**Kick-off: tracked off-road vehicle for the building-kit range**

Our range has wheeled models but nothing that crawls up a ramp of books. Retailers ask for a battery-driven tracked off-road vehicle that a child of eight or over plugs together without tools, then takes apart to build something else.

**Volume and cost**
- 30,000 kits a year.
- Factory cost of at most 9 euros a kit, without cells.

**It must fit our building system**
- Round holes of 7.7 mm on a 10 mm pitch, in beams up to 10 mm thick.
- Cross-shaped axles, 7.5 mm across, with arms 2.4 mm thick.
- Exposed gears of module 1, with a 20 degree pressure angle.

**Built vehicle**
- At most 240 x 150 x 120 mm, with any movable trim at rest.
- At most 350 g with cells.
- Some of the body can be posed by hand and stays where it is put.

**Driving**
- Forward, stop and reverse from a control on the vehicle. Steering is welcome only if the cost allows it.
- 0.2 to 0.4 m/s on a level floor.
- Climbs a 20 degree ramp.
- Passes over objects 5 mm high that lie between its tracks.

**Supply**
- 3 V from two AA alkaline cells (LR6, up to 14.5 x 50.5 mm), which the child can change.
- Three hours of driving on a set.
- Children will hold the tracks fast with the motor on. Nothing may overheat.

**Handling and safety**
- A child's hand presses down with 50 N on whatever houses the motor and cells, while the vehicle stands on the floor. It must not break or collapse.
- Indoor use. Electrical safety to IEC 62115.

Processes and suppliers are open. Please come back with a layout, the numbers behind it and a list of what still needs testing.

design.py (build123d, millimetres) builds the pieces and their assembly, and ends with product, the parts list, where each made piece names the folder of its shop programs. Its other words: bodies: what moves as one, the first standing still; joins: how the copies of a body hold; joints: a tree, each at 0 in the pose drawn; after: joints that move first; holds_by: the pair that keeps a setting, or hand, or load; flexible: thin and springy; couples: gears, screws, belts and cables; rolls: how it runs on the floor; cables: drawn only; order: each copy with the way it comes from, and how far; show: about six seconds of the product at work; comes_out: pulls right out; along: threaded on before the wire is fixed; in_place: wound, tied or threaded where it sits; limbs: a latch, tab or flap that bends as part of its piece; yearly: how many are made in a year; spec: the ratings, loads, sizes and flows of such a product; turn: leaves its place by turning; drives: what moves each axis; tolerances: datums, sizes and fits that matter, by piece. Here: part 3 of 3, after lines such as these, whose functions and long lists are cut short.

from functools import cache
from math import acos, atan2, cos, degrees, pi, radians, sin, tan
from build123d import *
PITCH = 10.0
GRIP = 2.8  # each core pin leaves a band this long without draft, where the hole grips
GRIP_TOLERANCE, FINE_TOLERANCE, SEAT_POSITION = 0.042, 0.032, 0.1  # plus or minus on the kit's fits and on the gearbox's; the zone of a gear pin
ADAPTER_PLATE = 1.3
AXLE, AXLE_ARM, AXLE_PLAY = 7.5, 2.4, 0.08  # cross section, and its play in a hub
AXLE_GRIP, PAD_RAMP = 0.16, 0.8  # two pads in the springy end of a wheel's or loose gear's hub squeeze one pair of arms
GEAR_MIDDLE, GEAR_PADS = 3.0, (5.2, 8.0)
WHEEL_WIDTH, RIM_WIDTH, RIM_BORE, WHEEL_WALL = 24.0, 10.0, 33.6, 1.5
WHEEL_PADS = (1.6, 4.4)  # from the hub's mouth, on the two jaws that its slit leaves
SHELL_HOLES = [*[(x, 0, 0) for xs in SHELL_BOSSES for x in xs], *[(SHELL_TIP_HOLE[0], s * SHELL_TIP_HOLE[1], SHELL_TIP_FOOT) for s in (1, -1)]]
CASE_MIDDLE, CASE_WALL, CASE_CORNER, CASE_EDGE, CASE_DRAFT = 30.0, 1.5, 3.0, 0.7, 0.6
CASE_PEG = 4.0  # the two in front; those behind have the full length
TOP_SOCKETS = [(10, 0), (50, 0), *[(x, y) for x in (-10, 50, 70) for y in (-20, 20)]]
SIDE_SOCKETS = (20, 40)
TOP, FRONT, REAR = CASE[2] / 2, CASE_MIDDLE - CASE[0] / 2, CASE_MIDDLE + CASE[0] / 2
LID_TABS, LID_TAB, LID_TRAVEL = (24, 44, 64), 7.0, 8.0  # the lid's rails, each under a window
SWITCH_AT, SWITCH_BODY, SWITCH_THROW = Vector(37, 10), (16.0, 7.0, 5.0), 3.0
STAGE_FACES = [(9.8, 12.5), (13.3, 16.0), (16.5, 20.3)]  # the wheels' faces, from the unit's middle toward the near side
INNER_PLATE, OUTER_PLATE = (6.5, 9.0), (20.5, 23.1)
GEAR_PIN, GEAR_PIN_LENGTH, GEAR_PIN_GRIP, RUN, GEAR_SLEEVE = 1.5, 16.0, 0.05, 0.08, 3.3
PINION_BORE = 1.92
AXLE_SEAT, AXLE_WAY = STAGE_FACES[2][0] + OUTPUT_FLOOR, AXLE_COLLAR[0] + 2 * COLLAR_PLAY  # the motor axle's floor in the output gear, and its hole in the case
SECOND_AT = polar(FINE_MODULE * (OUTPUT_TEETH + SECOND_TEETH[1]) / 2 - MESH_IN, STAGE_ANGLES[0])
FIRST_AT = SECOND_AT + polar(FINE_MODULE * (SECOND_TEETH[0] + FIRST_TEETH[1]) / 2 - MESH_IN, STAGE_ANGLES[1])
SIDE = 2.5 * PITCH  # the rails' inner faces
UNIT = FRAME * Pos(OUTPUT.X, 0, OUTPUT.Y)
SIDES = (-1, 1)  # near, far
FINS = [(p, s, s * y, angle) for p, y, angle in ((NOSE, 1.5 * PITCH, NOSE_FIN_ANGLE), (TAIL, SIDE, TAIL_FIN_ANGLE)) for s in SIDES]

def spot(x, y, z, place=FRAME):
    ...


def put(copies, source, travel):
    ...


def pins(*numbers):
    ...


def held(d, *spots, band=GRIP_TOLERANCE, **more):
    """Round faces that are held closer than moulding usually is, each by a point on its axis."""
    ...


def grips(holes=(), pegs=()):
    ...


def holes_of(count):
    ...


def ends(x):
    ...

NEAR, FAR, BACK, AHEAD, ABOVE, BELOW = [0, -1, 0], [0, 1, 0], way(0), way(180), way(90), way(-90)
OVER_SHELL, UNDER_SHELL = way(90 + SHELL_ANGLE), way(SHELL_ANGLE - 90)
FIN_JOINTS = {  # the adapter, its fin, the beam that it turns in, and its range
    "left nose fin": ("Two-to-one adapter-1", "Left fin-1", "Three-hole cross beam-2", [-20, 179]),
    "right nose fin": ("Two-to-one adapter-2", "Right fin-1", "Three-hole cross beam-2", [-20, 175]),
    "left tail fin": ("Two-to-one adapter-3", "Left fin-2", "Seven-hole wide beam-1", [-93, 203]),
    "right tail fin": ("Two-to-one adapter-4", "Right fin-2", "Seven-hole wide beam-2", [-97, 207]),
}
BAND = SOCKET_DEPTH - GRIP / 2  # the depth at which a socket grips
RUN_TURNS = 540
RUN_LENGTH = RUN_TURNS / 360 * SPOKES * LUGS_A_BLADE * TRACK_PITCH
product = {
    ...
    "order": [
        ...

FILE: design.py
        put(["Screw-1", "Screw-2"], ABOVE, 8),
        put("Lead plug-1", BACK, 6), put("Three-pole plug-1", AHEAD, 6),
        put("Motor case-1", ABOVE, 36),
        put(["Screw-3", "Screw-4"], BELOW, 24),
        put(["Cell-1", "Cell-2"], BELOW, 18),
        {"put": ["Battery lid-1"], "path": [[LID_TRAVEL * v for v in BACK], [6 * v for v in BELOW]]},
        put(pins(1, 2), NEAR, 6), put(pins(3, 4), FAR, 6), put("Motor axle-1", NEAR, 9), put("Nine-hole beam-1", NEAR, 22), put("Nine-hole beam-2", FAR, 6),
        put("Five-hole cross beam-1", BACK, 6), put(pins(5), BACK, 6), put("Three-hole cross beam-1", BACK, 6), put(pins(6), NEAR, 6), put(pins(7), FAR, 6),
        put(["Right-angle adapter-1", "Right-angle adapter-2", "Prop-1"], ABOVE, 6), put(pins(8), FAR, 6), put(pins(9), NEAR, 6),
        put("Seven-hole flat beam-1", FAR, 6), put("Seven-hole flat beam-2", NEAR, 6), put(pins(10), NEAR, 6), put(pins(11), FAR, 6),
        put("Seven-hole wide beam-1", NEAR, 12), put("Seven-hole wide beam-2", FAR, 12), put(pins(12), NEAR, 6), put(pins(13), FAR, 6),
        {"group": "saddle", "steps": [{"put": ["Five-hole cross beam-2"]}, put(pins(14), NEAR, 6), put(pins(15), FAR, 6), put("Long pin-1", OVER_SHELL, 10), put("Nine-hole beam-4", FAR, 6)]},
        put("@saddle", FAR, 80), put("Nine-hole beam-3", NEAR, 6),
        {"group": "nose links", "steps": [{"put": ["One-hole connector-1"]}, put("Three-hole beam-2", FAR, 6), put("One-hole connector-2", NEAR, 6), put("Three-hole beam-1", NEAR, 6), put(pins(18), OVER_SHELL, 6)]},
        put(pins(16), ABOVE, 6), put("@nose links", ABOVE, 6),
        {"group": "shell", "steps": [{"put": ["Shell-1"]}, put(pins(17), UNDER_SHELL, 6), put("Three-hole cross beam-2", UNDER_SHELL, 6)]},
        put("@shell", OVER_SHELL, 16),
        *[put(copy, [0, s, 0], 6) for row, (_, s, _, _) in zip(FIN_JOINTS.values(), FINS) for copy in row[:2]],
        put("Small gear-1", NEAR, 10), put(["Wheel axle-1", "Wheel axle-2"], NEAR, 82),
        put(["Large gear-1", "Small gear-2"], NEAR, 20), put(["Wheel-1", "Wheel-2"], NEAR, 11), put(["Wheel-3", "Wheel-4"], FAR, 11),
        {"put": ["Track-1", "Track-2"], "in_place": "opened"},  # stretched 3 % further, with 6 N a run, to lift its lugs over the second rim
    ],
    "show": [
        {"move": {f"{name}.turn": 25 if "nose" in name else 45 for name in FIN_JOINTS}, "seconds": 0.8},
        {"move": {"switch": SWITCH_THROW}, "seconds": 0.3},
        {"move": {"front axle": RUN_TURNS, "roll": RUN_LENGTH}, "seconds": 1.8, "steady": True},
        {"move": {"switch": -SWITCH_THROW}, "seconds": 0.4},
        {"move": {"front axle": 0, "roll": 0}, "seconds": 1.8, "steady": True},
        {"move": {"switch": 0}, "seconds": 0.3},
        {"move": {f"{name}.turn": 0 for name in FIN_JOINTS}, "seconds": 0.8},
    ],
    # With both pieces at their limits, a pin still grips by 0.10 and a wheel or gear by 0.08.
    "tolerances": {
        **{name: grips(holes_of(count)) for name, count in (("Nine-hole beam", 9), ("Seven-hole wide beam", 7), ("Seven-hole flat beam", 7), ("Three-hole beam", 3))},
        **{name: grips(holes_of(count - 2) + ends(count * PITCH / 2 - BAND)) for name, count in (("Five-hole cross beam", 5), ("Three-hole cross beam", 3))},
        "One-hole connector": grips(holes_of(1), ends(PITCH / 2 + GRIP)),
        "Right-angle adapter": grips(holes_of(1), ends(PITCH / 2 + GRIP)[1:]),
        "Two-to-one adapter": grips(pegs=[(0, 0, -GRIP), *[(x, 0, ADAPTER_PLATE + GRIP) for x, _, _ in holes_of(2)]]),
        "Prop": grips(pegs=[(0, 0, -GRIP)]),
        **{name: grips(pegs=[(0, 0, -GRIP), (0, 0, GRIP)]) for name in ("Short pin", "Long pin")},
        "Shell": grips([(x, y, z + GRIP / 2) for x, y, z in SHELL_HOLES]),
        **{name: grips([(x, s * BAND, 0) for x, _, _ in holes_of(2)]) for name, s in zip(("Left fin", "Right fin"), SIDES)},
        "Motor case": grips([*[(x, y, TOP - BAND) for x, y in TOP_SOCKETS], *[(x, s * (SIDE - BAND), 0) for x in SIDE_SOCKETS for s in SIDES]],
                            [(x, s * PITCH, 0) for x in (FRONT - CASE_PEG / 2, REAR + CASE_PEG / 2) for s in SIDES]),
        **{name: {"features": held(AXLE, (0, 0, 0))} for name in ("Wheel axle", "Motor axle")},
        **{name: {"features": held(AXLE - AXLE_GRIP, (0, 0, sum(GEAR_PADS) / 2))} for name in ("Large gear", "Small gear")},
        "Wheel": {"features": held(AXLE - AXLE_GRIP, (0, 0, (sum(WHEEL_PADS) - WHEEL_WIDTH) / 2))},
        "Output gear": {"features": held(AXLE + AXLE_PLAY, (0, 0, (AXLE_SEAT + OUTER_PLATE[1]) / 2))},
        "Motor pinion": {"features": held(PINION_BORE, (0, 0, STAGE_FACES[0][1]), band=FINE_TOLERANCE)},
        **{name: {"features": held(GEAR_PIN + RUN, (0, 0, STAGE_FACES[2][0]), band=FINE_TOLERANCE)} for name in ("First compound gear", "Second compound gear")},
        **{name: {"features": held(GEAR_PIN + fit, *[(p.X, p.Y, sum(faces) / 2) for p in seats], band=FINE_TOLERANCE, position=SEAT_POSITION)}
           for name, faces, fit, seats in (("Inner gear plate", INNER_PLATE, -GEAR_PIN_GRIP, (FIRST_AT, SECOND_AT)), ("Outer gear plate", OUTER_PLATE, GEAR_PIN_GRIP, (SECOND_AT,)))},
    },
    "spec": {
        "grams": 290,
        "size": [212, 135, 107],
        "volts": 3,
        "watts": 1.2,
        "run_hours": 3,
        "use": "toy, indoor",
        "loads": [{"on": "Motor case-1", "newtons": 50, "way": [0, 0, -1], "at": spot(CASE_MIDDLE + PITCH, 0, TOP, UNIT)}],  # a child's hand presses it down
    },
}
